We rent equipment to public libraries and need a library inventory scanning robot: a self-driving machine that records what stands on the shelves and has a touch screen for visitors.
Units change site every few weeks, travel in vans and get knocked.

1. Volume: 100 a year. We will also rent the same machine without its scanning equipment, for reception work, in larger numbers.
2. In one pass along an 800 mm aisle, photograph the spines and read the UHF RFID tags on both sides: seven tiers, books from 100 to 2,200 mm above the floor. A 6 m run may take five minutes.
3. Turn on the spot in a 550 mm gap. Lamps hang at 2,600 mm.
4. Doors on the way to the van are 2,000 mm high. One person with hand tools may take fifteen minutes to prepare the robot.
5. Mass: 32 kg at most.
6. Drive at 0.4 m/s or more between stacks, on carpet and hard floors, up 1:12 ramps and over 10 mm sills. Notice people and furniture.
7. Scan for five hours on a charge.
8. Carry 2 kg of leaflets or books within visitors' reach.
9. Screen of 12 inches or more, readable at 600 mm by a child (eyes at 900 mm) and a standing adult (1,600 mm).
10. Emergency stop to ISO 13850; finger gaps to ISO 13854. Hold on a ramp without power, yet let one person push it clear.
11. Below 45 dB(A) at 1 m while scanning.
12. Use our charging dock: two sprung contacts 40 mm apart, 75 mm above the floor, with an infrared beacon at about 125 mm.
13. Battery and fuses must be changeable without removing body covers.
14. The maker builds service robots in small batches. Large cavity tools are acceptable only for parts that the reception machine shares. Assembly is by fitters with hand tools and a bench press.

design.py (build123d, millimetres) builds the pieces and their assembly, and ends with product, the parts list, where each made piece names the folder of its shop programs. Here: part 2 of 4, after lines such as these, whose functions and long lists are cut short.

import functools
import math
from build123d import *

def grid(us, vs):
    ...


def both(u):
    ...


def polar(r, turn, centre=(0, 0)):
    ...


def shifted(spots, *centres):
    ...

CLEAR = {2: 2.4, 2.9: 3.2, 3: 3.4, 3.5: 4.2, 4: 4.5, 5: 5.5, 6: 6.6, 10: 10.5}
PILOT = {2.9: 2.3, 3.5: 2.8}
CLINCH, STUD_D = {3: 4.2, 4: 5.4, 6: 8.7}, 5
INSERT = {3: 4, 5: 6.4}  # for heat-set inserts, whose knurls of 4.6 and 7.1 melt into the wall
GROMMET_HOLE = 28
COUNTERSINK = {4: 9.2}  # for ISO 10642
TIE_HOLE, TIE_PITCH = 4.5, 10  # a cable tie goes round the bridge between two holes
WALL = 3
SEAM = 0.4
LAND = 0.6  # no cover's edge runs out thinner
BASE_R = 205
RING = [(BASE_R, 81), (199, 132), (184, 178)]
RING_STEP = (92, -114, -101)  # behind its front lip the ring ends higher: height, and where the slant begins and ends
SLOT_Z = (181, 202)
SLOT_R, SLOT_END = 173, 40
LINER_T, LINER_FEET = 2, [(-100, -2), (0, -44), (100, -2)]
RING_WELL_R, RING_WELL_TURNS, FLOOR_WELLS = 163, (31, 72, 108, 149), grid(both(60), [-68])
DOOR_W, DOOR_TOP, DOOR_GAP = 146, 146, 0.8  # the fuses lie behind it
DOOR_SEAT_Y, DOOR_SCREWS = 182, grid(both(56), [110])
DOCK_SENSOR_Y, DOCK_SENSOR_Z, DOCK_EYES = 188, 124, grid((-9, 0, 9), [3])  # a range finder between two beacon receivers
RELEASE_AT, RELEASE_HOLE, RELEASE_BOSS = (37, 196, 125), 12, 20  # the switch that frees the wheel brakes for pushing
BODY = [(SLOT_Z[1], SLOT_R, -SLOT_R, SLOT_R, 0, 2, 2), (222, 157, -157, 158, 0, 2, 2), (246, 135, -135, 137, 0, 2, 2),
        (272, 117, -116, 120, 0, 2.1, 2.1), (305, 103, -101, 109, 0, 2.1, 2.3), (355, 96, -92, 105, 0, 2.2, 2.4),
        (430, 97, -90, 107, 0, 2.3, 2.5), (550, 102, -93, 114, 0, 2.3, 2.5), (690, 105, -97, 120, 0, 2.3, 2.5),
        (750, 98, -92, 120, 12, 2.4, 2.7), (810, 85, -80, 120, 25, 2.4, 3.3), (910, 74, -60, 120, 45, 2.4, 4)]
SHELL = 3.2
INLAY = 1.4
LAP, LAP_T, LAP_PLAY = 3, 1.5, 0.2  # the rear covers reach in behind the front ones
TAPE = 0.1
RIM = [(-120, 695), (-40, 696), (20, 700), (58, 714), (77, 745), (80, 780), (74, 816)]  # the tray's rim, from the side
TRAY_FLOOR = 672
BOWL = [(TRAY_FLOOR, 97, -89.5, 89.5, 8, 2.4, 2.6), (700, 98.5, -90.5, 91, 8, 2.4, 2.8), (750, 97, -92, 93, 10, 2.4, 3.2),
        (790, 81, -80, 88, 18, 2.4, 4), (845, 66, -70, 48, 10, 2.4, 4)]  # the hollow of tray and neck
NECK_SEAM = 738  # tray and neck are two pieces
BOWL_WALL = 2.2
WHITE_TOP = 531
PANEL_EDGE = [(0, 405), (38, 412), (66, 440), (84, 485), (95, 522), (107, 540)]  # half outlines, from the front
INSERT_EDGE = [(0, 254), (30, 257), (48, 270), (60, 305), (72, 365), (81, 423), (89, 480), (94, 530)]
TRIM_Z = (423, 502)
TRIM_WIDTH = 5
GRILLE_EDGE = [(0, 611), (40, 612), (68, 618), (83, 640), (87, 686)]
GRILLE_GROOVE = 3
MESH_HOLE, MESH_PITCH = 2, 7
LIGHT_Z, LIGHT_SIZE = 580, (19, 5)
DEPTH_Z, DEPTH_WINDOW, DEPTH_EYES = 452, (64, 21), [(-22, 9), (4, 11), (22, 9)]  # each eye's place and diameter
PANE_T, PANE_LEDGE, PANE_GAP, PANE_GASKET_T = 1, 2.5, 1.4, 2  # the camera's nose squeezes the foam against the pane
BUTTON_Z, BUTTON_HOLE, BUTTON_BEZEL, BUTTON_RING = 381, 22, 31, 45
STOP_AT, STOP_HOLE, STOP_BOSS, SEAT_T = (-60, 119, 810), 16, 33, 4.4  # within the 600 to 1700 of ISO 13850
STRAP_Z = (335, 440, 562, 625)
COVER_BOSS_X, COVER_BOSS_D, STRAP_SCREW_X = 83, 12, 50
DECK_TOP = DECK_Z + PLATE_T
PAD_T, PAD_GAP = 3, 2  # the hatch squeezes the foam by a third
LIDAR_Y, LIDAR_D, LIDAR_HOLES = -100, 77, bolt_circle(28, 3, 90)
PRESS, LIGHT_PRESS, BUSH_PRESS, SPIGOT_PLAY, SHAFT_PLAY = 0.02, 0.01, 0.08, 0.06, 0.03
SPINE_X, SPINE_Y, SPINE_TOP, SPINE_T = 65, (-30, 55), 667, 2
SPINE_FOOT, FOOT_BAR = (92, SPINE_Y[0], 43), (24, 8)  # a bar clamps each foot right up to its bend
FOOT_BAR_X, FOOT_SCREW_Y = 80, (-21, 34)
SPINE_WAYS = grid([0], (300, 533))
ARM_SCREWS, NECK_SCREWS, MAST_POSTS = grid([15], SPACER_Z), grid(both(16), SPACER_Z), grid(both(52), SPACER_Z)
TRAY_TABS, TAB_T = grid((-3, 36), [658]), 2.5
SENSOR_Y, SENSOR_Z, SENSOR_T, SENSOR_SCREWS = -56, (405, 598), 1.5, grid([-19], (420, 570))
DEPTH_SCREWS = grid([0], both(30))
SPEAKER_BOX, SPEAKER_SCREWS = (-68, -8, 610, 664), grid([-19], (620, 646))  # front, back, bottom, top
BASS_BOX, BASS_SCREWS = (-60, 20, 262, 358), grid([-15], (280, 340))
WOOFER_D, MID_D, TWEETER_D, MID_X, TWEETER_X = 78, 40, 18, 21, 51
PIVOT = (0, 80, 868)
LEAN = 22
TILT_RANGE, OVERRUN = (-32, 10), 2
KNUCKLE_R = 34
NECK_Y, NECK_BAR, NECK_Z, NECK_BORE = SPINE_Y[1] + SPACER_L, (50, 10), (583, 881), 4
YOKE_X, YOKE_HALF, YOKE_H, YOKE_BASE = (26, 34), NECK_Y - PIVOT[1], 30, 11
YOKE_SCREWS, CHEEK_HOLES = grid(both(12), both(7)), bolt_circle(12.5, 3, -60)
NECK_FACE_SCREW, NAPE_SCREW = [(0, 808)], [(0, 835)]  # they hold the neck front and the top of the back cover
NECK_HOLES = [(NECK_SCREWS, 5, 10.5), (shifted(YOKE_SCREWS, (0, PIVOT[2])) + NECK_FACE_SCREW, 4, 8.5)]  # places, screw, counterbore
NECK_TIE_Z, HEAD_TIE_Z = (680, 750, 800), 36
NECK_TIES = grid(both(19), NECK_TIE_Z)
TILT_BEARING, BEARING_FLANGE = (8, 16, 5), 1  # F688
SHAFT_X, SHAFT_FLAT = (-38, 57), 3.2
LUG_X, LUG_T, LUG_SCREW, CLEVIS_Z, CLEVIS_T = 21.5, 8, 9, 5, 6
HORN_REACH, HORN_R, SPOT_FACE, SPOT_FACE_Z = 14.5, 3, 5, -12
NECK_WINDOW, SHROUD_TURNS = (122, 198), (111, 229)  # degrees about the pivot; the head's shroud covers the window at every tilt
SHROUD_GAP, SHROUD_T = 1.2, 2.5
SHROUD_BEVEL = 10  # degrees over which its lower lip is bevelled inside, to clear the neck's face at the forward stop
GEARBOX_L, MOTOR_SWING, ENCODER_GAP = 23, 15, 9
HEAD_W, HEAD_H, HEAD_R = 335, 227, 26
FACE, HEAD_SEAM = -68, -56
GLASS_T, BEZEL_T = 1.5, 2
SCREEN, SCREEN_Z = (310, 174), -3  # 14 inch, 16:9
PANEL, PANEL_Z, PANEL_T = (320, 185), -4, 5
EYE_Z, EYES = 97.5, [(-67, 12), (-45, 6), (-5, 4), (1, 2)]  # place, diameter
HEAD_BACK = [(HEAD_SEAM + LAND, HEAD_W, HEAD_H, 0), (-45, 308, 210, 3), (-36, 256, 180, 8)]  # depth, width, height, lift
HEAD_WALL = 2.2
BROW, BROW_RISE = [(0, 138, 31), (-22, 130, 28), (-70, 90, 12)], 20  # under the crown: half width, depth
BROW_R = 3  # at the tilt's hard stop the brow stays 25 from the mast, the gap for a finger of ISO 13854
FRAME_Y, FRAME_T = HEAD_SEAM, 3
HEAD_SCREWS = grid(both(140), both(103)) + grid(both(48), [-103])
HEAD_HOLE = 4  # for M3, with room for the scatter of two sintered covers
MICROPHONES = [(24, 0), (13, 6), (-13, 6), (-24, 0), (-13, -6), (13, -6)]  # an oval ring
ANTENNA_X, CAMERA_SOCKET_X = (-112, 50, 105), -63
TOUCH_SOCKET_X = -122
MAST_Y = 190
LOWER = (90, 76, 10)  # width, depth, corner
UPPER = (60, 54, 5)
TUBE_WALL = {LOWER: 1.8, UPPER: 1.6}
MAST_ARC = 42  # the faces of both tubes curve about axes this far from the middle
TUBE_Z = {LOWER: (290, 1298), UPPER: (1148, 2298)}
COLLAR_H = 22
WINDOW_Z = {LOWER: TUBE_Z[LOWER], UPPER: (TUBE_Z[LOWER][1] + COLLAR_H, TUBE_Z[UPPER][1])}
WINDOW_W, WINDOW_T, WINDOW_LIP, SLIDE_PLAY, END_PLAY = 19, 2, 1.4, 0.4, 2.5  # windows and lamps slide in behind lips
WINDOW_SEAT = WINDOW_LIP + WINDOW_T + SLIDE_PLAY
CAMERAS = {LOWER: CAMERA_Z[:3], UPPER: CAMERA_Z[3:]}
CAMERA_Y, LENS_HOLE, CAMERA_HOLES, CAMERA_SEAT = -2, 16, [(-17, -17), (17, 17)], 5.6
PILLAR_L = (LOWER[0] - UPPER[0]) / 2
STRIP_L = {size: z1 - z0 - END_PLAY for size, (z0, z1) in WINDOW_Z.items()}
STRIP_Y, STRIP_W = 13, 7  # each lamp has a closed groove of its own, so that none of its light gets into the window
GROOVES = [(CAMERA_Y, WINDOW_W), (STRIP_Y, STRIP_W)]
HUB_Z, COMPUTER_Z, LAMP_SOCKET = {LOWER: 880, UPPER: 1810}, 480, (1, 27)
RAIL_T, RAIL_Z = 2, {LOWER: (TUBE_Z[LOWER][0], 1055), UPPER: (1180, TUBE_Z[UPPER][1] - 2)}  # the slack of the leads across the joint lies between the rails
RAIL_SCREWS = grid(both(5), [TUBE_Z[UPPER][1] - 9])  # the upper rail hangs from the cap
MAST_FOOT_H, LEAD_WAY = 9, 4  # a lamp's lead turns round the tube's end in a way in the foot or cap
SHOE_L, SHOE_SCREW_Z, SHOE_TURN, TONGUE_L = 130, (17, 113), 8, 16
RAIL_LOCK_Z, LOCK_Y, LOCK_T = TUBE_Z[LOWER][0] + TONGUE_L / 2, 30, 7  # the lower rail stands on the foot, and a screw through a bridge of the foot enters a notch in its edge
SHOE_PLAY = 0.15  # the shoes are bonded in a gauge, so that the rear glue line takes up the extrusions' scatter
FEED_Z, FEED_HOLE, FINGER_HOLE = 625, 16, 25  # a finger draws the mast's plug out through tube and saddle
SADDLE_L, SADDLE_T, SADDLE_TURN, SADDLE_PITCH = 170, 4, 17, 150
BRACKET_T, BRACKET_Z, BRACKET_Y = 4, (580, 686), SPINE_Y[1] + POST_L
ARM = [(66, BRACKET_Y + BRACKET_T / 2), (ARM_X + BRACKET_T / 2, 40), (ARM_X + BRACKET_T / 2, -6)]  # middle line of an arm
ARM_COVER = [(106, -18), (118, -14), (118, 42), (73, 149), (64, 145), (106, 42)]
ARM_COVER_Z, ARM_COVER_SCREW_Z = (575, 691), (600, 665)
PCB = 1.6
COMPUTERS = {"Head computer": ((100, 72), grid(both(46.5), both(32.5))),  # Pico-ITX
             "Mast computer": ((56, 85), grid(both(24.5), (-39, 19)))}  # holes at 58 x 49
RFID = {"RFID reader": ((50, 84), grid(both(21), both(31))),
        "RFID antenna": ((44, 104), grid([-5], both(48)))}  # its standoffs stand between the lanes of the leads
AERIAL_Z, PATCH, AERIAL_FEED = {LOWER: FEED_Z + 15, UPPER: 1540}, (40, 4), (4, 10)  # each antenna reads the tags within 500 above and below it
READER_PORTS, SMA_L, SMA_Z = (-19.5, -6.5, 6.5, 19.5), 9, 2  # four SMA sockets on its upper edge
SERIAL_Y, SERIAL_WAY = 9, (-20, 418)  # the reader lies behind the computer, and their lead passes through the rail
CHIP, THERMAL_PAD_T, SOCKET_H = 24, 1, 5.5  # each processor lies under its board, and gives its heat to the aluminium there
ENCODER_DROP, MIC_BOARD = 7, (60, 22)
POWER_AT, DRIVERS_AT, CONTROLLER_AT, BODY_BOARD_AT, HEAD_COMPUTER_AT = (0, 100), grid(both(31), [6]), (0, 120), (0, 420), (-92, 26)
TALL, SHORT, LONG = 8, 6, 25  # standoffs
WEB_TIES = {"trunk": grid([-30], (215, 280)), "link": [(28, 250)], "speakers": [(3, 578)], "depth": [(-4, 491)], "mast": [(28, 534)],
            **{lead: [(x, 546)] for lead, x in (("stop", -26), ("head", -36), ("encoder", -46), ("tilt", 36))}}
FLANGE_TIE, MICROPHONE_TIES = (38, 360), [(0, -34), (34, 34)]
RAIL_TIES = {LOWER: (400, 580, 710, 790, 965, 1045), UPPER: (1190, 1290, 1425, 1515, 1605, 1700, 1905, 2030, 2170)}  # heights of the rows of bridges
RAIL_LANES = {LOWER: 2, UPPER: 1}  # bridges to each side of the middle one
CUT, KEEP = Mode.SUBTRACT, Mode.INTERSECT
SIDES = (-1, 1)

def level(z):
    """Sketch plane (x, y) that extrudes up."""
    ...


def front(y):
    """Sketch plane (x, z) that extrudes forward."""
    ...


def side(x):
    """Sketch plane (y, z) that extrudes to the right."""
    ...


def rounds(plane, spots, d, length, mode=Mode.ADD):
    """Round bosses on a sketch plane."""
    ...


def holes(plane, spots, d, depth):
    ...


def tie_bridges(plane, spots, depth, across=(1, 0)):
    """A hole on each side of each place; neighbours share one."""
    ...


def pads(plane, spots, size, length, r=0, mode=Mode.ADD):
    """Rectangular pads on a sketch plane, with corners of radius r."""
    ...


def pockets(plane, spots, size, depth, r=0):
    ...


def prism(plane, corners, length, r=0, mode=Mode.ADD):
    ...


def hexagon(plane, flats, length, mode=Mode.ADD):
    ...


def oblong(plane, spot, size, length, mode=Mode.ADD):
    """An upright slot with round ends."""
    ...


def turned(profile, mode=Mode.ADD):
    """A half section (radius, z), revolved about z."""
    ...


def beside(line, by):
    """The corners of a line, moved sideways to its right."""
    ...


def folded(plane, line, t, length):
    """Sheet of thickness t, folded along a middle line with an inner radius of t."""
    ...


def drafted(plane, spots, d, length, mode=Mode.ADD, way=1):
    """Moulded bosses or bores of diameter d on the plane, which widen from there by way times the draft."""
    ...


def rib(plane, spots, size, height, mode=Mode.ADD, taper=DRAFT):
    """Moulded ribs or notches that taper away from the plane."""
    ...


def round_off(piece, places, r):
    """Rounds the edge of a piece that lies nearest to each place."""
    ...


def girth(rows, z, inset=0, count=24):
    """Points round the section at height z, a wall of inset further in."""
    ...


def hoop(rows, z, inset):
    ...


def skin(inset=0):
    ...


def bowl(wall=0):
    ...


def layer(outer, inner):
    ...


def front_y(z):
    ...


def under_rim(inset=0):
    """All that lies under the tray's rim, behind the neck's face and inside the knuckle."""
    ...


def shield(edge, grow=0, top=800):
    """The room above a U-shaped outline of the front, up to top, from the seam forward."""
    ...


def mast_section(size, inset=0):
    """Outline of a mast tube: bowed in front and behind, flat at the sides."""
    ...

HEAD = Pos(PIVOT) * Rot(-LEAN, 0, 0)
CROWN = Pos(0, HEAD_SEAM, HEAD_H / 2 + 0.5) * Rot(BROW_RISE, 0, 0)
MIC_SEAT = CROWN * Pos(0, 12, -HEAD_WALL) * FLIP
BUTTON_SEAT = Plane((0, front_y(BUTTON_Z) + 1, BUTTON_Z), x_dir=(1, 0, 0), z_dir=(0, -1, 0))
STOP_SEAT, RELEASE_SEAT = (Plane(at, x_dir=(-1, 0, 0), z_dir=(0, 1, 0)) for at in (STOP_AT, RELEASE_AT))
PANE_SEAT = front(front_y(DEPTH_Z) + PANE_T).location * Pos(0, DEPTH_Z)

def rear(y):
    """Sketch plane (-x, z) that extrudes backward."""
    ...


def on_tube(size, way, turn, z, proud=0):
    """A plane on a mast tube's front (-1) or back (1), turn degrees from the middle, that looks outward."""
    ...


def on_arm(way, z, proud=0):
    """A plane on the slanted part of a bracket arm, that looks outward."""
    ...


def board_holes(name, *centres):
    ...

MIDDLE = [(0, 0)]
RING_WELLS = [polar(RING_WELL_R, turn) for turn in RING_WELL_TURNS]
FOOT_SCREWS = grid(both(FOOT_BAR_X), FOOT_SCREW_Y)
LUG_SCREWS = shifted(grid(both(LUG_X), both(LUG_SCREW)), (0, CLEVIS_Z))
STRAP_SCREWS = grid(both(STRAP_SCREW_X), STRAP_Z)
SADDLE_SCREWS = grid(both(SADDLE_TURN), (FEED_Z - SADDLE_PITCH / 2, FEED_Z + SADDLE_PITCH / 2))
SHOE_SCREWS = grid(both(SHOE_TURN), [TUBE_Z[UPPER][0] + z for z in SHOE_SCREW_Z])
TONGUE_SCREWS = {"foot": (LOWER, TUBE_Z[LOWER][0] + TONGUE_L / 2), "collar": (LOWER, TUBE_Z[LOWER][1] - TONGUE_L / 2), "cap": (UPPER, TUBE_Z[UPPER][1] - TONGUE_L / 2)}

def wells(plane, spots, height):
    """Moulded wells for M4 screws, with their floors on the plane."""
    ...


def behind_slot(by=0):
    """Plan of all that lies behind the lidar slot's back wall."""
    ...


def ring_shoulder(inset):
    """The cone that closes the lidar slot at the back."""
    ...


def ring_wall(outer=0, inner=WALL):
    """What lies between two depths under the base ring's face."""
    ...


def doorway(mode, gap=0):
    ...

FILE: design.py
def make_base_ring():
    (r, z), (step, y0, y1), top = RING[-1], RING_STEP, SLOT_Z[1] - SEAM
    with BuildPart() as floor:
        with BuildSketch(Plane.XZ):
            with BuildLine():
                cove = JernArc((r - WALL - 1.9, z), (1, 0), WALL, -67)  # into the wall
                RadiusArc((r, z), (r - 4.5, SLOT_Z[0]), -6)
                Polyline((r - 4.5, SLOT_Z[0]), (20, SLOT_Z[0]), (20, z), cove @ 0)
                Line(cove @ 1, (r, z))
            make_face()
        revolve(axis=Axis.Z)
        pockets(rear(SLOT_END), [(0, z)], (500, 100), 300)
        prism(level(z), behind_slot(SEAM), 10, mode=CUT)
        oblong(level(z), (0, LIDAR_Y + 40), (LIDAR_D + 82, LIDAR_D + 2), 10, CUT)
    with BuildPart() as ring:
        add(ring_wall())
        doorway(CUT)
        prism(side(-250), [(y0, RING[0][1] - 1), (250, RING[0][1] - 1), (250, step), (y1, step)], 500, mode=CUT)
        add([floor.part, ring_shoulder(0) - ring_shoulder(WALL) - Cylinder(160, 2 * SLOT_Z[1], mode=Mode.PRIVATE)])
        for turn in RING_WELL_TURNS:
            rib(level(top).rotated((0, 0, turn)), [(RING_WELL_R + 4, 0)], (9, 12), -WALL)
        wells(level(DECK_TOP), FLOOR_WELLS, SLOT_Z[0] - DECK_TOP)
        wells(level(DECK_TOP), RING_WELLS, top - DECK_TOP)
    return ring.part


def make_service_door():
    """Its lip hooks behind the base ring, and it carries the dock sensor."""
    mounts = board_holes("Dock sensor", (0, DOCK_SENSOR_Z))
    with BuildPart() as lip:
        add(ring_wall(WALL - 1, 2 * WALL))
        pads(rear(0), [(0, DOOR_TOP - 1)], (100, 10), BASE_R, mode=KEEP)
        add(ring_wall(0, WALL + DOOR_GAP).split(level(DOOR_TOP - DOOR_GAP - 1)), mode=CUT)
    with BuildPart() as bosses:
        rounds(rear(DOOR_SEAT_Y), DOOR_SCREWS, 12, 25)
        rounds(rear(DOCK_SENSOR_Y), mounts, 7.6, 20)
        add(ring_wall(1, 30), mode=KEEP)
    with BuildPart() as door:
        add(ring_wall())
        doorway(KEEP, DOOR_GAP)
        pockets(level(RING_STEP[0]), [(0, BASE_R)], (200, 100), -20)
        add([lip.part, bosses.part])
        holes(rear(DOOR_SEAT_Y), DOOR_SCREWS, HEAD_HOLE, WALL)
        holes(rear(DOOR_SEAT_Y + WALL), DOOR_SCREWS, 7.5, 25)
        holes(rear(DOCK_SENSOR_Y), mounts, INSERT[3], 6.3)
        holes(rear(DOCK_SENSOR_Y), shifted(DOCK_EYES, (0, DOCK_SENSOR_Z)), 7.5, 20)
        rounds(RELEASE_SEAT, MIDDLE, RELEASE_BOSS, -2 * WALL)
        holes(RELEASE_SEAT, MIDDLE, RELEASE_BOSS - 4, 10)
        holes(RELEASE_SEAT, MIDDLE, RELEASE_HOLE + 0.3, -2 * WALL)
    return door.part


def make_slot_liner():
    t = LINER_T
    with BuildPart() as liner:
        rounds(level(SLOT_Z[1]), MIDDLE, 2 * (SLOT_R - 7), t)
        prism(level(SLOT_Z[1]), behind_slot(-t / 2), t, mode=CUT)
        pockets(level(SLOT_Z[1]), [(0, SLOT_END + 97)], (400, 200), t)
        prism(level(SLOT_Z[0] - 5), behind_slot()[:-2] + behind_slot(-t)[-3::-1], SLOT_Z[1] - SLOT_Z[0] + 5 + t)
        turned([(SLOT_R - 7, SLOT_Z[1] - SEAM), (200, SLOT_Z[1] - SEAM), (200, 220), (SLOT_R - 7, 220)], CUT)
        rounds(level(DECK_TOP), LINER_FEET, 14, 36)
        holes(level(DECK_TOP), LINER_FEET, CLEAR[4] + 0.3, t)
        holes(level(DECK_TOP + t), LINER_FEET, 9, 36)
    return liner.part


# ---- Spine and what it carries
def make_spine():
    t, x, (y0, y1) = SPINE_T, SPINE_X - SPINE_T / 2, SPINE_Y
    toe, foot0, foot1 = SPINE_FOOT
    web, flanges = front(y1), side(-SPINE_X)
    with BuildPart() as spine:
        folded(level(DECK_TOP + 10), [(-x, y0), (-x, y1 - t / 2), (x, y1 - t / 2), (x, y0)], t, SPINE_TOP - DECK_TOP - 10)
        for way in SIDES:
            folded(front(foot1), [(way * x, DECK_TOP + 20), (way * x, DECK_TOP + t / 2), (way * toe, DECK_TOP + t / 2)], t, foot1 - foot0)
        holes(level(DECK_TOP), FOOT_SCREWS, CLEAR[6] + 0.9, t)
        holes(web, SPINE_WAYS, GROMMET_HOLE, t)
        holes(web, STRAP_SCREWS, CLINCH[4], t)
        holes(web, board_holes("Body board", BODY_BOARD_AT), CLINCH[3], t)
        holes(web, NECK_SCREWS, STUD_D, t)
        holes(web, MAST_POSTS, CLEAR[6], t)
        holes(flanges, ARM_SCREWS, STUD_D, 2 * SPINE_X)
        holes(flanges, SENSOR_SCREWS + TRAY_TABS, CLINCH[4], 2 * SPINE_X)
        holes(flanges, SPEAKER_SCREWS + BASS_SCREWS, CLEAR[4], 2 * SPINE_X)
        pockets(flanges, grid([16], (410, 510)), (40, 80), 2 * SPINE_X, 12)  # hand holes
        tie_bridges(web, sum(WEB_TIES.values(), []), t)
        tie_bridges(side(SPINE_X), [FLANGE_TIE], -t, (0, 1))
    return spine.part


def make_foot_bar():
    (width, t), (_, y0, y1) = FOOT_BAR, SPINE_FOOT
    with BuildPart() as bar:
        pads(level(0), [(0, (y0 + y1) / 2)], (width, y1 - y0), t, 3)
        holes(level(0), grid([0], FOOT_SCREW_Y), CLEAR[6], t)
    return bar.part


def make_cover_strap():
    t, width = SPINE_T, 14
    leg, web = SPINE_X + 0.3 + t / 2, SPINE_Y[1] + t / 2
    half = [(leg, web), (leg, t / 2), (COVER_BOSS_X + 7, t / 2)]
    with BuildPart() as strap:
        folded(level(-width / 2), [(-x, y) for x, y in half[::-1]] + half, t, width)
        holes(rear(0), grid(both(COVER_BOSS_X), [0]), CLEAR[6], t)
        holes(rear(SPINE_Y[1]), grid(both(STRAP_SCREW_X), [0]), CLEAR[4], t)
    return strap.part


def make_sensor_bracket():
    t, (z0, z1) = SENSOR_T, SENSOR_Z
    x, y, face = SPINE_X + t / 2, SENSOR_Y + t / 2, front(SENSOR_Y + t)
    with BuildPart() as bracket:
        folded(level(z0), [(-x, -8), (-x, y), (x, y), (x, -8)], t, z1 - z0)
        holes(side(-x - t), SENSOR_SCREWS, CLEAR[4] + 0.3, 2 * (x + t))
        holes(face, shifted(DEPTH_SCREWS, (0, DEPTH_Z)), CLEAR[3], t)
        holes(face, board_holes("Light board", (0, LIGHT_Z)), CLINCH[3], t)
        pockets(face, [(0, DEPTH_Z)], (18, 30), t, 5)
        pockets(face, SPINE_WAYS[1:], (80, 50), t, 10)
    return bracket.part


def depth_outline(inset):
    return [s - 2 * inset for s in DEPTH_WINDOW]


def make_depth_camera():
    nose = front_y(DEPTH_Z) - SENSOR_Y + PANE_T + PANE_GAP
    with BuildPart() as camera:
        pads(front(0), MIDDLE, (26, 80), 26, 5)
        oblong(front(-26), (0, 0), depth_outline(PANE_LEDGE + 0.6), -nose - 26)
        for z, d in DEPTH_EYES:
            holes(front(nose), [(0, z)], d, -1)
        rounds(front(nose + 1), [(0, DEPTH_EYES[1][0])], 7, 0.8)
        holes(front(0), DEPTH_SCREWS, 3, 8)
    return camera.part


def make_sensor_window():
    with BuildPart() as pane:
        oblong(level(0), (0, 0), depth_outline(SEAM / 2), PANE_T)
    return pane.part


def make_sensor_gasket():
    """Keeps dust out, and the projector's light from the camera's other eyes."""
    with BuildPart() as gasket:
        oblong(level(0), (0, 0), depth_outline(PANE_LEDGE + 0.3), PANE_GASKET_T)
        for z, d in DEPTH_EYES:
            holes(level(0), [(0, z)], d, PANE_GASKET_T)
    return gasket.part


def sound_box(room, drivers, screws):
    """A closed box between the spine's flanges, with openings for its drivers (x, diameter)."""
    y0, y1, z0, z1 = room
    half, middle, t = SPINE_X - SPINE_T - 0.05, (z0 + z1) / 2, 2.5
    with BuildPart() as box:
        pads(side(-half), [((y0 + y1) / 2, middle)], (y1 - y0, z1 - z0), 2 * half, 5)
        pockets(side(t - half), [((y0 + y1) / 2, middle)], (y1 - y0 - 2 * t, z1 - z0 - 2 * t), 2 * (half - t), 5 - t)
        for way in SIDES:
            rounds(side(way * half), screws, 9, -way * 18)
            holes(side(way * half), screws, PILOT[3.5], -way * 16)
        for x, d in drivers:
            holes(front(y0), [(x, middle)], d - 5, -t)
        holes(front(y1), [(0, middle)], 8, t)
    return box.part


def make_speaker_box():
    return sound_box(SPEAKER_BOX, grid(both(MID_X), [MID_D]) + grid(both(TWEETER_X), [TWEETER_D]), SPEAKER_SCREWS)


def make_bass_box():
    return sound_box(BASS_BOX, [(0, WOOFER_D)], BASS_SCREWS)


def make_speaker(d):
    r, depth = d / 2, d / 2
    with BuildPart() as speaker:
        turned([(0, -depth), (r * 0.55, -depth), (r * 0.55, -depth / 2), (r - 3, -3), (r - 3, 0), (r, 0), (r, 1.5), (r - 3.5, 1.5), (r * 0.3, -depth / 6), (0, -depth / 10)])
    return speaker.part


def make_power_button():
    r = BUTTON_BEZEL / 2
    with BuildPart() as button:
        turned([(0, -24), (9, -24), (9, -14), (BUTTON_HOLE / 2, -14), (BUTTON_HOLE / 2, 0), (r, 0), (r, 1.5), (r - 1.5, 3), (r - 4, 3), (r - 4.5, 1.5), (r - 5, 3), (r - 8, 4), (0, 4.5)])
    return button.part


def make_stop_button():
    r = STOP_HOLE / 2
    with BuildPart() as button:
        turned([(0, -26), (r - 0.5, -26), (r - 0.5, -13), (r, -13), (r, 0), (11, 0), (11, 5), (7, 6), (7, 10), (15, 11), (15, 16), (11, 19), (0, 20)])
    return button.part


def make_release_switch():
    r = RELEASE_HOLE / 2
    with BuildPart() as switch:
        turned([(0, -20), (r - 0.5, -20), (r - 0.5, -12), (r, -12), (r, 0), (r + 1.2, 0), (r + 1.2, 1), (r, 1.5), (r - 1.5, 1.5), (r - 1.5, 2.5), (0, 2.5)])
    return switch.part


def make_panel_nut(thread):
    with BuildPart() as nut:
        hexagon(level(0), thread + 3, -3)
        holes(level(0), MIDDLE, thread, -3)
    return nut.part


# ---- Body covers
def front_bosses(heights):
    """Adds to a front cover the bosses for its threaded inserts, cored down to the wall."""
    spots = grid(both(COVER_BOSS_X), heights)
    with BuildPart() as bosses:
        drafted(front(0), spots, COVER_BOSS_D, 70)
        drafted(front(0), spots, INSERT[5], 70, CUT, -0.55)
        add(skin(SHELL - 1), mode=KEEP)
    add(bosses.part)


def screw_wells(spots, y=SPINE_T):
    """Adds to a rear cover the wells in which its screws sit."""
    with BuildPart() as tubes:
        drafted(rear(y), spots, 14, 110)
        add(skin(SHELL - 1), mode=KEEP)
    add(tubes.part)
    holes(rear(y), spots, CLEAR[5] + 0.3, WALL)
    drafted(rear(y + WALL), spots, 10.4, 110, CUT)


def seam_band(depth, top):
    """A slice through the body, from the rear covers' edge forward."""
    with BuildPart() as band:
        pads(front(SEAM / 2), MIDDLE, (400, 2 * top), depth)
    return band.part


def rebate():
    """Cuts a front cover's edge back for the rear cover's lip."""
    add(seam_band(LAP + SEAM, RIM[1][1] + 10) & skin(SHELL - LAP_T - LAP_PLAY), mode=CUT)


def lipped_rear_half(z0, z1, lip_top):
    """Adds the wall behind the seam, with the lip that goes in behind the front cover."""
    with BuildPart() as room:
        pads(rear(SEAM / 2), MIDDLE, (400, 2 * z1), 300)
        add(seam_band(LAP, lip_top))
        pockets(level(z0), MIDDLE, (500, 700), -2000)
    add(layer(0, SHELL) & (room.part - (seam_band(2 * LAP, lip_top + 1) - skin(SHELL - LAP_T))))


def button_collar(grow=0):
    """The drop round the power button, which hangs from the trim."""
    r = BUTTON_RING / 2 + grow
    with BuildPart() as drop:
        with BuildSketch(front(-40)):
            with Locations((0, BUTTON_Z)):
                Circle(r)
                Polygon(polar(r, -10), (r + 5, 32), (-r - 5, 32), polar(r, 190), align=None)
        extrude(amount=100, dir=(0, -1, 0))
    return drop.part


def mesh_spots(edge, z0, z1, margin):
    """A staggered field of sound holes inside a half outline."""
    spots = []
    for row in range(int((z1 - z0) / (0.87 * MESH_PITCH)) + 1):
        z = z0 + row * 0.87 * MESH_PITCH
        (xa, za), (xb, zb) = next(pair for pair in zip(edge, edge[1:]) if pair[1][1] >= z)
        half = xa + (xb - xa) * (z - za) / (zb - za) - margin
        spots += [(x, z) for k in range(-15, 15) if abs(x := (k + row % 2 / 2) * MESH_PITCH) < half]
    return spots


def make_front_shell():
    with BuildPart() as shell:
        add(layer(0, SHELL))
        pads(front(-SEAM / 2), MIDDLE, (400, 2 * WHITE_TOP + 16), 300, mode=KEEP)
        add(shield(PANEL_EDGE, SEAM), mode=CUT)
        add(shield(INSERT_EDGE, SEAM, TRIM_Z[1] + SEAM) - skin(INLAY + TAPE), mode=CUT)
        rebate()
        front_bosses(STRAP_Z[:2])
        pockets(front(0), grid(both(19), [318]), (32, 56), 200, 8)  # the bass unit's ports
        rounds(BUTTON_SEAT, MIDDLE, BUTTON_BEZEL, -SEAT_T)
        holes(BUTTON_SEAT, MIDDLE, BUTTON_HOLE + 0.3, -SEAT_T)
    return shell.part


def make_rear_shell():
    with BuildPart() as shell:
        lipped_rear_half(0, WHITE_TOP, WHITE_TOP)
        screw_wells(grid(both(COVER_BOSS_X), STRAP_Z[:2]))
        pockets(rear(SPINE_Y[1]), grid([0], range(330, 366, 7)), (60, 3), 100, 1.2)  # vents
    return shell.part

def make_front_insert():
    with BuildPart() as insert:
        add(layer(0, INLAY))
        add(shield(INSERT_EDGE, 0, TRIM_Z[0]) - shield(PANEL_EDGE, TRIM_WIDTH + SEAM) - button_collar(SEAM), mode=KEEP)
        holes(front(-80), mesh_spots(INSERT_EDGE, 294, 344, 28), MESH_HOLE, 40)
    return insert.part


def make_panel_trim():
    with BuildPart() as outline:
        add([shield(PANEL_EDGE, TRIM_WIDTH, TRIM_Z[0] + 1), button_collar()])
        pads(level(TRIM_Z[0] + SEAM), [(0, -100)], (300, 200), 100)
        add(shield(INSERT_EDGE, 0, TRIM_Z[1]), mode=KEEP)
        add(shield(PANEL_EDGE, SEAM), mode=CUT)
        holes(front(0), [(0, BUTTON_Z)], BUTTON_BEZEL + 2 * SEAM, 200)
    with BuildPart() as trim:
        add(layer(0, INLAY))
        add(outline.part, mode=KEEP)
        tip, (x, z) = PANEL_EDGE[0][1], INSERT_EDGE[-2]
        round_off(trim, [(0, front_y(tip), tip), (-x, 0, z), (x, 0, z)], LAND / 2)
    return trim.part


def make_front_panel():
    tip, top = PANEL_EDGE[0][1], GRILLE_EDGE[-1][1]
    with BuildPart() as panel:
        add(layer(0, SHELL))
        pads(front(-SEAM / 2), [(0, 600)], (400, 420), 300, mode=KEEP)
        add(under_rim(WALL + SEAM) & shield(PANEL_EDGE), mode=KEEP)
        round_off(panel, [(0, front_y(tip) + SHELL, tip)], LAND / 2)
        add(shield(GRILLE_EDGE, GRILLE_GROOVE, top + SEAM) - skin(INLAY + TAPE), mode=CUT)
        rebate()
        front_bosses(STRAP_Z[2:])
        pockets(front(0), grid(both(37), [645]), (68, 44), 200, 10)
        oblong(front(0), (0, LIGHT_Z), [s + 2 * TAPE for s in LIGHT_SIZE], 200, CUT)
        oblong(front(0), (0, DEPTH_Z), depth_outline(PANE_LEDGE), 200, CUT)
        oblong(Plane(PANE_SEAT).offset(-TAPE), (0, 0), DEPTH_WINDOW, 10, CUT)
    return panel.part


def make_grille():
    with BuildPart() as grille:
        add(layer(0, INLAY))
        add(shield(GRILLE_EDGE, 0, GRILLE_EDGE[-1][1] - SEAM), mode=KEEP)
        holes(front(-30), mesh_spots(GRILLE_EDGE, 618, 680, 9), MESH_HOLE, 80)
    return grille.part


def make_light_guide():
    with BuildPart() as guide:
        oblong(level(0), (0, 0), LIGHT_SIZE, 8)
    return guide.part


def arm_slots(mode=Mode.ADD):
    for y, z in ARM_SCREWS:
        prism(side(-150), [(-9, z - 10), (y + 8, z - 8), (y + 8, z + 8), (-9, z + 10)], 300, 7, mode)


def make_back_cover():
    with BuildPart() as spout:
        drafted(front(BRACKET_Y - 1), [(0, FEED_Z)], FEED_HOLE + 5, 40)
        add(skin(SHELL - 1), mode=CUT)
    behind_pivot = rear(PIVOT[1] + SEAM), [(0, PIVOT[2] + 20)], (200, 60), 60
    with BuildPart() as nape:
        pads(*behind_pivot)
        add(under_rim(), mode=KEEP)
        add(skin(), mode=KEEP)
        add(under_rim(WALL + SEAM) & skin(SHELL), mode=CUT)
        round_off(nape, [(0, BODY[-1][3] - SHELL - 1, PIVOT[2] + 8)], SHELL / 2)
    with BuildPart() as boss:
        drafted(STOP_SEAT.reverse(), MIDDLE, STOP_BOSS, 40)
        add(skin(SHELL - 1), mode=CUT)
    with BuildPart() as cover:
        lipped_rear_half(WHITE_TOP + SEAM, BODY[-1][0] + 20, GRILLE_EDGE[-1][1])
        add(under_rim(WALL + SEAM), mode=KEEP)
        pockets(*behind_pivot)
        add([nape.part, boss.part])
        drafted(STOP_SEAT.offset(-WALL).reverse(), MIDDLE, STOP_BOSS - 2 * WALL, 40, CUT)
        holes(STOP_SEAT, MIDDLE, STOP_HOLE + 0.3, -WALL)
        screw_wells(grid(both(COVER_BOSS_X), STRAP_Z[2:]))
        screw_wells(NAPE_SCREW, NECK_Y + NECK_BAR[1])
        add(spout.part)
        x, y, z = STOP_AT
        round_off(cover, [(x + STOP_BOSS / 2 - t, y - WALL, z) for t in (0, WALL)] + [(-FEED_HOLE, y, FEED_Z)], WALL / 2)
        drafted(front(BRACKET_Y), MAST_POSTS + [(0, FEED_Z)], FEED_HOLE, 60, CUT)
        arm_slots(CUT)
    return cover.part


@functools.cache
def tray_and_neck():
    """The white lining: the tray's floor and wall, its rim, the neck's face and the knuckle."""
    with BuildPart() as lining:
        pads(level(SPINE_TOP), MIDDLE, (230, 300), 300)
        add(under_rim(), mode=KEEP)
        add(under_rim(WALL) - bowl(BOWL_WALL), mode=CUT)
        add(skin(), mode=KEEP)
        add(bowl(), mode=CUT)
    return lining.part


def tray_moulding():
    x, t = BOWL[0][1], BOWL_WALL
    with BuildPart() as tray:
        add(tray_and_neck())
        pockets(level(NECK_SEAM), MIDDLE, (300, 300), 300)
        split(bisect_by=Plane.YZ)
        round_off(tray, [(x, 0, TRAY_FLOOR), (BOWL[1][1] + t, 0, RIM[1][1] - WALL)], t / 2)
        round_off(tray, [(x + t, 0, TRAY_FLOOR - t)], 1.5 * t)
        mirror(about=Plane.YZ)
        rib(level(TRAY_FLOOR - 1), grid(both(SPINE_X + TAB_T / 2), [y for y, _ in TRAY_TABS]), (TAB_T, 12), -20)
    return tray.part


def make_tray():
    with BuildPart() as tray:
        add(tray_moulding())
        holes(side(-100), TRAY_TABS, CLEAR[4] + 0.3, 200)
    return tray.part


def make_neck_front():
    window = [PIVOT[1:], *[polar(60, turn, PIVOT[1:]) for turn in NECK_WINDOW]]
    with BuildPart() as boss:
        rounds(front(NECK_Y), NECK_FACE_SCREW, 10, 30)
        add(under_rim(1) - bowl(1), mode=KEEP)
    with BuildPart() as lap:  # bonded behind the tray's wall
        for inner, height in ((BOWL_WALL + TAPE, -10), (BOWL_WALL - 1, 6)):
            extrude(Face(hoop(BOWL, NECK_SEAM, -2 * BOWL_WALL), [hoop(BOWL, NECK_SEAM, -inner)]), height, dir=(0, 0, 1))
        pads(level(NECK_SEAM - 20), [(0, 80)], (110, 60), 40, mode=KEEP)
    with BuildPart() as neck:
        add(tray_and_neck())
        pockets(level(NECK_SEAM), MIDDLE, (300, 300), -300)
        add([lap.part, boss.part])
        holes(front(NECK_Y), NECK_FACE_SCREW, PILOT[3.5], 13)
        pockets(rear(PIVOT[1]), [(0, PIVOT[2] + 20)], (240, 60), 100)  # the nape belongs to the back cover
        prism(side(-YOKE_X[0] - 1), window, 2 * YOKE_X[0] + 2, mode=CUT)
        holes(Plane(HEAD), grid(both(LUG_X), [0]), 5, -60)  # for the key of the set screws
    return neck.part


def make_tray_mat():
    points = [p[:2] for p in girth(BOWL, TRAY_FLOOR, 1.5, 32)]
    with BuildPart() as mat:
        with BuildSketch():
            with BuildLine():
                for k in range(0, len(points), 2):
                    ThreePointArc(points[k - 2], points[k - 1], points[k])
            make_face()
        extrude(amount=2)
    return mat.part


# ---- Neck and tilt drive
def make_neck_bar():
    (width, t), (z0, z1) = NECK_BAR, NECK_Z
    with BuildPart() as bar:
        pads(level(0), [(0, (z0 + z1) / 2)], (width, z1 - z0), t)
        for spots, screw, bore in NECK_HOLES:
            holes(level(t), spots, CLEAR[screw], -t)
            holes(level(t), spots, bore, -NECK_BORE)
        holes(level(t), NECK_TIES, CLEAR[5], -t)
        holes(level(t), NAPE_SCREW, 5, -t)
        holes(level(t), [(0, FEED_Z)], FEED_HOLE, -t)
    return bar.part


def make_yoke():
    inner, outer = YOKE_X
    with BuildPart() as yoke:
        pads(level(-YOKE_H / 2), MIDDLE, (2 * outer, 2 * YOKE_HALF), YOKE_H)
        pockets(front(YOKE_BASE), MIDDLE, (2 * inner, YOKE_H), 2 * YOKE_HALF)
        holes(side(-outer), MIDDLE, TILT_BEARING[1] - LIGHT_PRESS, 2 * outer)
        holes(side(-outer), CHEEK_HOLES, 3, 2 * outer)
        holes(front(YOKE_HALF), YOKE_SCREWS, 4, YOKE_HALF - YOKE_BASE)
    return yoke.part


def make_tilt_shaft():
    (x0, x1), r, collar = SHAFT_X, (TILT_BEARING[0] - SHAFT_PLAY) / 2, -YOKE_X[1] - BEARING_FLANGE
    with BuildPart() as shaft:
        turned([(0, x0), (5, x0), (5, collar), (r, collar), (r, x1 - 0.5), (r - 0.5, x1), (0, x1)])
        holes(level(x0), MIDDLE, 6.1, 1)
        pockets(front(-SHAFT_FLAT), grid([0], both(LUG_X)), (12, 7), 2)
        pockets(front(-SHAFT_FLAT), [(0, x1)], (12, 2 * (x1 + collar) - 1), 2)
    return shaft.part


def horns():
    """The middles of a lug's two noses, which meet the yoke's base just past each end of the range."""
    spread = math.degrees(math.acos((YOKE_BASE - HORN_R) / HORN_REACH))
    return [polar(HORN_REACH, LEAN + end + way * (OVERRUN + spread)) for way, end in zip(SIDES, TILT_RANGE)]


def make_head_clevis():
    """Both lugs are one piece, so that their bores are in line."""
    (low, high), heel, half = horns(), FRAME_Y + HORN_R, LUG_X + LUG_T / 2
    edge = [(heel, 0), (heel, LUG_SCREW + 1), (heel + 9, LUG_SCREW + 1), (heel + 17, 3.5), (heel + 31, 3.5)]
    core = [(y, CLEVIS_Z - z) for y, z in edge] + [low, high] + [(y, CLEVIS_Z + z) for y, z in edge[::-1]]
    with BuildPart() as clevis:
        with BuildSketch(side(-half)) as outline:
            corners = beside(core, HORN_R)[1:-1]
            Polygon(*corners, align=None)
            for k, corner in enumerate(corners):
                fillet(outline.vertices().sort_by_distance((*corner, 0))[0], 8 if k in (2, 3, 6, 7) else HORN_R)
        extrude(amount=2 * half, dir=(1, 0, 0))
        pockets(rear(FRAME_Y + CLEVIS_T), MIDDLE, (2 * (half - LUG_T), 60), 80)
        holes(side(-half), MIDDLE, TILT_BEARING[0], 2 * half)
        holes(level(0), grid(both(LUG_X), [0]), 4, SPOT_FACE_Z)
        holes(level(SPOT_FACE_Z), grid(both(LUG_X), [0]), SPOT_FACE, -8)
        holes(rear(FRAME_Y), LUG_SCREWS, 4, 12)
    return clevis.part


def make_tilt_gearmotor():
    swung = Plane.XY.rotated((0, 0, MOTOR_SWING))
    with BuildPart() as case:
        pads(swung.offset(2), [(0, -6.5)], (34, 47), GEARBOX_L - 2, 8)
        rounds(level(0), CHEEK_HOLES, 6, 2)
        rounds(Plane.XZ.rotated((0, 0, MOTOR_SWING)).offset(29), [(0, 12.5)], 24, 33)
        holes(level(0), CHEEK_HOLES, CLEAR[3], GEARBOX_L)
        turned([(0, 0), (6.05, 0), (6.05, 7.9), (9.5, 7.9), (9.5, 17.1), (6.05, 17.1), (6.05, GEARBOX_L), (0, GEARBOX_L)], CUT)
    return case.part


def make_tilt_output():
    with BuildPart() as output:
        rounds(level(2), MIDDLE, 12, GEARBOX_L - 2)
        rounds(level(8), MIDDLE, 18, 9)
        with BuildSketch():
            Circle(TILT_BEARING[0] / 2)
            with Locations(Rot(0, 0, -LEAN) * Pos(0, -SHAFT_FLAT - 2)):
                Rectangle(10, 4, mode=CUT)
        extrude(amount=GEARBOX_L, mode=CUT)
    return output.part


def make_magnet():
    with BuildPart() as magnet:
        rounds(level(0), MIDDLE, 6, 3)
    return magnet.part


# ---- Head
def head_outline(inset):
    return (HEAD_W - 2 * inset, HEAD_H - 2 * inset)


DISPLAY_Y = FACE + GLASS_T + BEZEL_T


def make_bezel():
    with BuildPart() as bezel:
        pads(front(FACE), MIDDLE, head_outline(0), FACE - HEAD_SEAM + SEAM / 2, HEAD_R)
        chamfer(bezel.edges().group_by(Axis.Y)[0], 0.8)
        pockets(front(FACE), MIDDLE, head_outline(BEZEL_T), -GLASS_T, HEAD_R - BEZEL_T)
        pockets(front(DISPLAY_Y), MIDDLE, head_outline(BEZEL_T), -20, HEAD_R - BEZEL_T)
        pockets(front(FACE), [(0, PANEL_Z)], [s + 1.6 for s in PANEL], -20)
        for x, d in EYES:
            holes(front(FACE), [(x, EYE_Z)], d + 0.6, -20)
        rounds(front(FRAME_Y - FRAME_T), HEAD_SCREWS, 2 * INSERT[3], FRAME_Y - FRAME_T - DISPLAY_Y)
        holes(front(FRAME_Y - FRAME_T), HEAD_SCREWS, INSERT[3], 6.3)
    return bezel.part


def make_cover_glass():
    # The glass is one pane; this is its black border, and its clear middle is drawn with the display
    with BuildPart() as glass:
        pads(front(FACE), MIDDLE, head_outline(BEZEL_T + 0.6), -GLASS_T, HEAD_R - BEZEL_T - 0.6)
        pockets(front(FACE), [(0, SCREEN_Z)], SCREEN, -GLASS_T)
        for x, d in EYES:
            holes(front(FACE), [(x, EYE_Z)], d + 0.6, -GLASS_T)
    return glass.part


def make_display():
    """It comes bonded to its glass, and goes in from the front until the glass lies on the bezel's ledge."""
    with BuildPart() as display:
        pads(front(FACE), [(0, SCREEN_Z)], SCREEN, -GLASS_T)
        pads(front(FACE + GLASS_T), [(0, PANEL_Z)], PANEL, -PANEL_T)
        for x, width in ((HEAD_COMPUTER_AT[0], 28), (TOUCH_SOCKET_X, 10)):  # its 30-pin eDP and its touch socket
            pads(front(DISPLAY_Y), [(x, -90)], (width, 10), -11)
    return display.part


def make_head_camera():
    with BuildPart() as camera:
        pads(front(DISPLAY_Y), [(-35, EYE_Z)], (84, 15), -5, 1)
        pads(front(DISPLAY_Y), [(CAMERA_SOCKET_X, EYE_Z)], (18, 6), -11)  # its socket
        for x, d in EYES:
            rounds(front(DISPLAY_Y), [(x, EYE_Z)], d, BEZEL_T + 0.7)
        holes(front(FACE), [(EYES[0][0], EYE_Z)], 6, -1.6)
    return camera.part


def make_antenna():
    with BuildPart() as antenna:
        pads(front(0), MIDDLE, (40, 12), -0.6, 1)
    return antenna.part


def make_head_frame():
    face = level(0)
    with BuildPart() as frame:
        pads(face, MIDDLE, head_outline(4), FRAME_T, HEAD_R - 4)
        pockets(face, [(0, HEAD_H / 2)], (266, 56), FRAME_T, 6)
        pockets(face, [(HEAD_COMPUTER_AT[0] - 10, -84)], (58, 28), FRAME_T, 4)
        pockets(face, grid([95], (-46, 34)), (100, 64), FRAME_T, 10)
        holes(face, HEAD_SCREWS, HEAD_HOLE, FRAME_T)
        with Locations(level(FRAME_T)), Locations(*LUG_SCREWS):
            CounterSinkHole(CLEAR[4] / 2, COUNTERSINK[4] / 2, counter_sink_angle=90)
        tie_bridges(face, [(0, HEAD_TIE_Z), MICROPHONE_TIES[0]], FRAME_T, (0, 1))
        tie_bridges(face, MICROPHONE_TIES[1:], FRAME_T)
        holes(face, board_holes("Head computer", HEAD_COMPUTER_AT), CLINCH[3], FRAME_T)
    return frame.part


@functools.cache
def head_hull(inset=0):
    """The head's back: a shallow dish, with a brow for the microphones."""
    with BuildPart() as brow:
        for z, half, depth in BROW:
            sunk = inset * (z == 0)  # under the crown, the hollow follows the slant of the wall
            with BuildSketch(Plane(CROWN).offset(z - sunk)):
                with Locations((0, (z - sunk) * math.tan(math.radians(BROW_RISE)) - 1)):
                    Ellipse(depth - inset - sunk / 4, half - inset - sunk, rotation=-90)
        loft()
        fillet(brow.faces().sort_by(Axis.Z)[-1].edges(), BROW_R - inset)
    with BuildPart() as hull:
        for k, (y, width, height, lift) in enumerate(HEAD_BACK):
            with BuildSketch(front(y - inset * (0, 0.6, 1)[k])):
                with Locations((0, lift)):
                    RectangleRounded(width - inset * (3, 2, 1)[k], height - inset * (3, 2, 1)[k], HEAD_R - inset)
        loft()
        extrude(hull.faces().sort_by(Axis.Y)[0], LAND)
        add(brow.part)
        pockets(front(HEAD_SEAM), MIDDLE, (400, 400), 100)
    return hull.part


def make_head_back():
    back, half, throat = HEAD_BACK[-1][0], YOKE_X[0] + 4, 2 * (HORN_REACH + HORN_R + 1)
    inner, end = KNUCKLE_R + SHROUD_GAP, SHROUD_TURNS[1]
    bevel = [polar(inner + SHROUD_T - LAND, end), polar(inner, end - SHROUD_BEVEL)]
    with BuildPart() as shroud:
        rounds(side(-half), MIDDLE, 2 * (inner + SHROUD_T), 2 * half)
        prism(side(-half), [(0, 0), *[polar(90, turn) for turn in SHROUD_TURNS], *bevel], 2 * half, mode=KEEP)
    with BuildPart() as bosses:
        rounds(rear(FRAME_Y), HEAD_SCREWS, 10, 25)
    with BuildPart() as cover:
        add(head_hull())
        add(head_hull(HEAD_WALL) - bosses.part, mode=CUT)
        pads(rear(back - 1), MIDDLE, (2 * half + 2, throat + 6), 10, 4)
        add(shroud.part)
        holes(side(-40), MIDDLE, 2 * inner, 80)
        pockets(rear(back - 4), MIDDLE, (2 * YOKE_X[0] + 2, throat), 14, 1)
        holes(rear(FRAME_Y), HEAD_SCREWS, HEAD_HOLE, 2)
        holes(rear(FRAME_Y + 2), HEAD_SCREWS, 7, 25)
        holes(Plane(MIC_SEAT), MICROPHONES, 1.6, -5)
        pockets(rear(back - 4), grid(both(80), range(-42, 1, 7)), (50, 2.5), 6, 1)  # vents
    return cover.part


def make_microphone_gasket():
    with BuildPart() as gasket:
        pads(level(0), MIDDLE, MIC_BOARD, 1, 2)
        holes(level(0), MICROPHONES, 3.5, 1)
    return gasket.part


def make_computer(name, sheet, sockets):
    """A bought board on short standoffs in a sheet, with its rows of sockets (place, size)."""
    size, spots = COMPUTERS[name]
    with BuildPart() as computer:
        pads(level(0), MIDDLE, size, PCB, 3)
        pads(level(0), MIDDLE, (CHIP, CHIP), THERMAL_PAD_T + sheet - SHORT)
        pads(level(PCB), MIDDLE, (42, 30), 3, 1)  # radio card
        for spot, row in sockets:
            pads(level(PCB), [spot], row, SOCKET_H)
        holes(level(0), spots, 3.2, PCB)
    return computer.part


def make_head_computer():
    return make_computer("Head computer", FRAME_T, [((-47, 10), (6, 36)), ((0, -33), (84, 6)), ((-29, 33), (18, 6))])


def make_mast_computer():
    return make_computer("Mast computer", RAIL_T, [((0, 39.5), (50, 6)), ((SERIAL_Y, -39.5), (12, 6))])


def make_rfid_reader():
    (width, length), spots = RFID["RFID reader"]
    with BuildPart() as reader:
        pads(level(0), MIDDLE, (width, length), PCB, 2)
        pads(level(PCB), MIDDLE, (46, 42), 11, 1)  # screen and heat sink
        pockets(level(PCB + 5), grid(range(-18, 19, 6), [0]), (4, 42), 6)
        rounds(rear(length / 2 - 1), grid(READER_PORTS, [SMA_Z]), 6.4, SMA_L + 1)
        pads(level(PCB), [(-SERIAL_Y, 3 - length / 2)], (12, 6), SOCKET_H)
        holes(level(0), spots, 3.2, PCB)
    return reader.part


def make_rfid_antenna():
    (size, spots), (square, t) = RFID["RFID antenna"], PATCH
    with BuildPart() as antenna:
        pads(level(0), MIDDLE, size, PCB, 2)
        pads(level(PCB), MIDDLE, (square, square), t, 3)
        pads(level(0), [(AERIAL_FEED[0], AERIAL_FEED[1] + 3)], (4, 6), -3)  # the lead is soldered on here
        holes(level(0), spots, 3.2, PCB)
    return antenna.part


def make_thermal_pad():
    with BuildPart() as pad:
        pads(level(0), MIDDLE, (CHIP, CHIP), THERMAL_PAD_T)
    return pad.part


# ---- Mast
def make_mast_bracket():
    (z0, z1), web = BRACKET_Z, rear(BRACKET_Y)
    with BuildPart() as bracket:
        folded(level(z0), [(-x, y) for x, y in ARM[::-1]] + ARM, BRACKET_T, z1 - z0)
        prism(side(-150), [(ARM[-1][1] - 1, z1 - 22), (ARM[-1][1] + 28, z1 + 1), (ARM[-1][1] - 1, z1 + 1)], 300, mode=CUT)
        holes(side(-150), ARM_SCREWS, CLEAR[6], 300)
        holes(web, MAST_POSTS, CLEAR[6], BRACKET_T)
        holes(web, [(0, FEED_Z)], FEED_HOLE, BRACKET_T)
        for way, z in grid(SIDES, ARM_COVER_SCREW_Z):
            holes(on_arm(way, z), MIDDLE, 4, -BRACKET_T)
    return bracket.part


@functools.cache
def make_left_arm_cover():
    (z0, z1), nose, t = ARM_COVER_Z, ARM_COVER[0][1], 2.5
    with BuildPart() as outer:
        prism(level(z0), ARM_COVER, z1 - z0, 3.5)
        prism(side(0), [(nose - 1, z0), (200, z0), (200, z1), (nose + 34, z1), (nose - 1, z1 - 27)], 150, 6, KEEP)
        prism(front(200), [(112, z1 + 1), (120, z1 - 9), (120, z1 + 1)], 300, mode=CUT)
    with BuildPart() as room:
        prism(level(z0), [(40, nose + 8), (ARM_COVER[1][0] - t, nose + 8), *beside(ARM_COVER[1:4], -t)[1:], (40, 160)], z1 - z0)
        prism(side(0), [(nose, z0 + 4), (200, z0 + 4), (200, z1 - 4.5), (nose + 37, z1 - 4.5), (nose, z1 - 33)], 150, mode=KEEP)
        prism(front(200), [(112.3, z1 - 4), (117, z1 - 10), (117, z1 - 4)], 300, mode=CUT)
    with BuildPart() as cover:
        add(outer.part)
        add(room.part, mode=CUT)
        for z in ARM_COVER_SCREW_Z:
            rounds(on_arm(1, z), MIDDLE, 13, 5)
            holes(on_arm(1, z), MIDDLE, CLEAR[4] + 0.3, 2)
            holes(on_arm(1, z, 2), MIDDLE, 8.6, 10)
    return cover.part


def make_right_arm_cover():
    with BuildPart() as cover:
        add(make_left_arm_cover())
        mirror(about=Plane.YZ, mode=Mode.REPLACE)
    return cover.part


def make_saddle():
    face, radius = BRACKET_Y + BRACKET_T - MAST_Y, MAST_ARC + LOWER[1] / 2
    with BuildPart() as saddle:
        with BuildSketch(level(FEED_Z - SADDLE_L / 2)):
            with Locations((0, MAST_ARC)):
                Circle(radius + SADDLE_T)
            with Locations((0, face)):
                Rectangle(74, 26, mode=KEEP)
            with Locations(*grid(both(35), [face + 6.5])):
                Rectangle(SADDLE_T, 13)
            with Locations(*grid(both(47), [face + SADDLE_T / 2])):
                Rectangle(28, SADDLE_T)
            with Locations((0, MAST_ARC)):
                Circle(radius, mode=CUT)
        extrude(amount=SADDLE_L)
        holes(rear(face), MAST_POSTS, CLEAR[6], SADDLE_T)
        holes(rear(face), [(0, FEED_Z)], FINGER_HOLE, 12)
        for turn, z in SADDLE_SCREWS:
            holes(on_tube(LOWER, -1, turn, z, -1), MIDDLE, CLEAR[6], SADDLE_T + 2)
    return saddle.part


def tube_holes(size):
    """Plane, diameter and depth of each hole in a mast tube."""
    def flank(way, y, z, sunk):
        return Plane((way * (size[0] / 2 - sunk), way * y, z), z_dir=(way, 0, 0))

    ends = [z for of, z in TONGUE_SCREWS.values() if of == size]
    found = [(flank(way, CAMERA_Y, z, WINDOW_SEAT), LENS_HOLE, 5) for way, z in grid(SIDES, CAMERAS[size])]
    found += [(on_tube(size, 1, turn, z), CLEAR[5], 3) for turn, z in SHOE_SCREWS]
    found += [(on_tube(size, 1, turn, z), CLEAR[3], 3) for turn, z in grid(both(SHOE_TURN), ends)]
    if size == LOWER:
        found += [(on_tube(size, -1, 0, FEED_Z), FINGER_HOLE, 6), (on_tube(size, 1, 0, RAIL_LOCK_Z), CLEAR[3.5], 6)]
        found += [(on_tube(size, -1, turn, z), 9, 3) for turn, z in SADDLE_SCREWS]
    return found


def mast_tube(size):
    """A glass-fibre pultrusion, the radome of the RFID antennas, with a groove for the window and one for the lamp in each side, and grooves for the camera rail."""
    (width, depth, _), t, (z0, z1) = size, TUBE_WALL[size], TUBE_Z[size]
    with BuildPart() as bore:
        extrude(Pos(0, 0, z0) * mast_section(size, t), z1 - z0)
        near, far = CAMERA_Y - WINDOW_W / 2 - t, STRIP_Y + STRIP_W / 2 + t
        pockets(level(z0), [(way * width / 2, way * (near + far) / 2) for way in SIDES], (2 * (WINDOW_SEAT + t), far - near), z1 - z0)
        pockets(level(z0), grid(both((RAIL_T + SLIDE_PLAY + 1.6) / 2), both(depth / 2 - t)), (1.6, 5), z1 - z0)
    with BuildPart() as tube:
        extrude(Pos(0, 0, z0) * mast_section(size), z1 - z0)
        for way, (y, strip) in grid(SIDES, GROOVES):
            pockets(level(z0), [(way * width / 2, way * y)], (2 * WINDOW_SEAT, strip - 2.4), z1 - z0)
            pockets(level(z0), [(way * (width - WINDOW_SEAT - WINDOW_LIP) / 2, way * y)], (WINDOW_T + SLIDE_PLAY, strip + 0.6), z1 - z0)
        add(bore.part, mode=CUT)
        for plane, d, deep in tube_holes(size):
            holes(plane, MIDDLE, d, -deep)
    return tube.part


def make_lower_mast():
    return mast_tube(LOWER)


def make_upper_mast():
    return mast_tube(UPPER)

def camera_rail(size):
    """A strip that carries a tube's cameras, antennas, boards and leads, and runs in its grooves from the mouth on."""
    (z0, z1), face, half, lanes = RAIL_Z[size], side(-RAIL_T / 2), size[1] / 2 - TUBE_WALL[size] - 0.3, RAIL_LANES[size]
    with BuildPart() as rail:
        pads(face, [(0, (z0 + z1) / 2)], (2 * half, z1 - z0), RAIL_T)
        chamfer(rail.edges().filter_by(Axis.X), 4)
        for way in SIDES:
            holes(face, [(way * y, z) for y, z in shifted(CAMERA_HOLES, *grid([CAMERA_Y], CAMERAS[size]))], 2, RAIL_T)
            holes(face, [(way * y, z) for y, z in board_holes("Camera hub", (0, HUB_Z[size])) + board_holes("RFID antenna", (0, AERIAL_Z[size]))], CLINCH[3], RAIL_T)
        tie_bridges(face, grid([TIE_PITCH * k for k in range(-lanes, lanes + 1)], RAIL_TIES[size]), RAIL_T)
        if size == LOWER:
            holes(face, board_holes("Mast computer", (0, COMPUTER_Z)) + board_holes("RFID reader", (0, COMPUTER_Z)), CLINCH[3], RAIL_T)
            holes(face, [SERIAL_WAY], FEED_HOLE, RAIL_T)
            pockets(face, [(-half, FEED_Z + 15)], (90, 80), RAIL_T, 10)
            edge, step = LOCK_Y - LOCK_T / 2 - SLIDE_PLAY, z0 + TONGUE_L + 1
            prism(face, [(half, z0), (edge, z0), (edge, step), (half - 4, step), (half, step + 4)], RAIL_T, mode=CUT)
            pockets(face, [(edge, RAIL_LOCK_Z)], (12, CLEAR[3.5]), RAIL_T)
        else:
            holes(face, RAIL_SCREWS, CLEAR[3], RAIL_T)
    return rail.part


def make_lower_camera_rail():
    return camera_rail(LOWER)


def make_upper_camera_rail():
    return camera_rail(UPPER)


def window(size):
    with BuildPart() as strip:
        pads(side(size[0] / 2 - WINDOW_SEAT), [(CAMERA_Y, WINDOW_Z[size][0] + STRIP_L[size] / 2)], (WINDOW_W, STRIP_L[size]), WINDOW_T, 1)
    return strip.part


def make_lower_window():
    return window(LOWER)


def make_upper_window():
    return window(UPPER)


def groove_pad(width):
    """Takes up the end play of a window or lamp, and gives when that grows in the warm."""
    with BuildPart() as pad:
        pads(level(0), MIDDLE, (WINDOW_T + SLIDE_PLAY, width), PAD_T)
    return pad.part


def make_window_pad():
    return groove_pad(WINDOW_W)


def make_lamp_pad():
    return groove_pad(STRIP_W)


def make_led_strip(size):
    with BuildPart() as strip:
        pads(level(0), [(0, STRIP_L[size] / 2)], (STRIP_W, STRIP_L[size]), WINDOW_T)
    return strip.part


def make_shelf_camera():
    with BuildPart() as camera:
        pads(level(CAMERA_SEAT), MIDDLE, (38, 38), -PCB, 1.5)
        rounds(level(0), CAMERA_HOLES, 3.8, CAMERA_SEAT)
        pads(level(CAMERA_SEAT), MIDDLE, (16, 16), 8, 1)
        rounds(level(CAMERA_SEAT), MIDDLE, 14, 16)  # M12 x 0.5 lens
        holes(level(CAMERA_SEAT + 16), MIDDLE, 9, -1)
        pads(level(CAMERA_SEAT), [(0, 16.5)], (8.5, 5), 4.4)
        holes(level(0), CAMERA_HOLES, CLEAR[2], CAMERA_SEAT)
    return camera.part


def make_camera_pillar():
    with BuildPart() as pillar:
        hexagon(level(0), 4, PILLAR_L)
        rounds(level(0), MIDDLE, 2, -3)
        holes(level(PILLAR_L), MIDDLE, 2, -6)
    return pillar.part


def make_mast_shoe():
    inner, outer = MAST_ARC + UPPER[1] / 2 + 0.02, MAST_ARC + LOWER[1] / 2 - TUBE_WALL[LOWER] - 0.05 - SHOE_PLAY
    with BuildPart() as shoe:
        with BuildSketch():
            with Locations((0, -MAST_ARC)):
                Circle(outer)
                Circle(inner, mode=CUT)
            with Locations((0, outer - MAST_ARC)):
                Rectangle(36, 40, mode=KEEP)
                Rectangle(6.2, 6, mode=CUT)  # keyway
        extrude(amount=SHOE_L)
        for turn, z in grid(both(SHOE_TURN), SHOE_SCREW_Z):
            holes(on_tube(LOWER, 1, turn, z), MIDDLE, 5, -14)
    return shoe.part


def tongues(size, z, way):
    """Adds four tongues that go up (1) or down (-1) into a tube's end at z; the rear two take screws."""
    radius = MAST_ARC + size[1] / 2 - TUBE_WALL[size] - TAPE
    for face in SIDES:
        with BuildSketch(level(z - way * 2)) as pair:
            with Locations((0, -face * MAST_ARC)):
                Circle(radius)
                Circle(radius - 8, mode=CUT)
            with Locations(*grid(both(10), [face * size[1] / 2])):
                Rectangle(12, 40, mode=KEEP)
        extrude(pair.sketch, way * (TONGUE_L + 2), dir=(0, 0, 1))
    for turn in both(SHOE_TURN):
        holes(on_tube(size, 1, turn, z + way * TONGUE_L / 2), MIDDLE, PILOT[2.9], -12)


def lead_ways(size, depth):
    """Cuts the ways from the ends of a tube's two lamps into its bore."""
    pockets(level(0), [(way * (size[0] / 2 - WINDOW_LIP - 6), way * STRIP_Y) for way in SIDES], (12, LEAD_WAY), depth)


def make_mast_foot():
    with BuildPart() as foot:
        extrude(mast_section(LOWER), -MAST_FOOT_H)
        chamfer(foot.edges().group_by(Axis.Z)[0], 2)
        tongues(LOWER, 0, 1)
        pads(level(0), [(0, LOCK_Y)], (12, LOCK_T), TONGUE_L)
        holes(rear(LOCK_Y - LOCK_T / 2), [(0, RAIL_LOCK_Z - TUBE_Z[LOWER][0])], PILOT[3.5], LOCK_T)
        pockets(level(0), grid(both(22), [0]), (32, 44), 3 - MAST_FOOT_H, 4)
        lead_ways(LOWER, 3 - MAST_FOOT_H)
        pockets(level(0), grid(both(20), range(-14, 15, 7)), (24, 3), -MAST_FOOT_H, 1.2)  # vents
    return foot.part


def make_collar():
    with BuildPart() as collar:
        extrude(mast_section(LOWER, -1), COLLAR_H)
        fillet(collar.edges().group_by(Axis.Z)[-1], 6)
        chamfer(collar.edges().group_by(Axis.Z)[0], 0.8)
        extrude(mast_section(UPPER, -SEAM), COLLAR_H, mode=CUT)
        for way, (y, strip) in grid(SIDES, GROOVES):  # the upper windows and lamps stand on these
            pads(level(0), [(way * UPPER[0] / 2, way * y)], (2 * (WINDOW_SEAT - SLIDE_PLAY), strip - 3.6), COLLAR_H)
        pockets(level(0), grid(both((LOWER[0] + UPPER[0]) / 4), [0]), (9, 44), COLLAR_H - 4, 3)
        tongues(LOWER, 0, -1)
    return collar.part
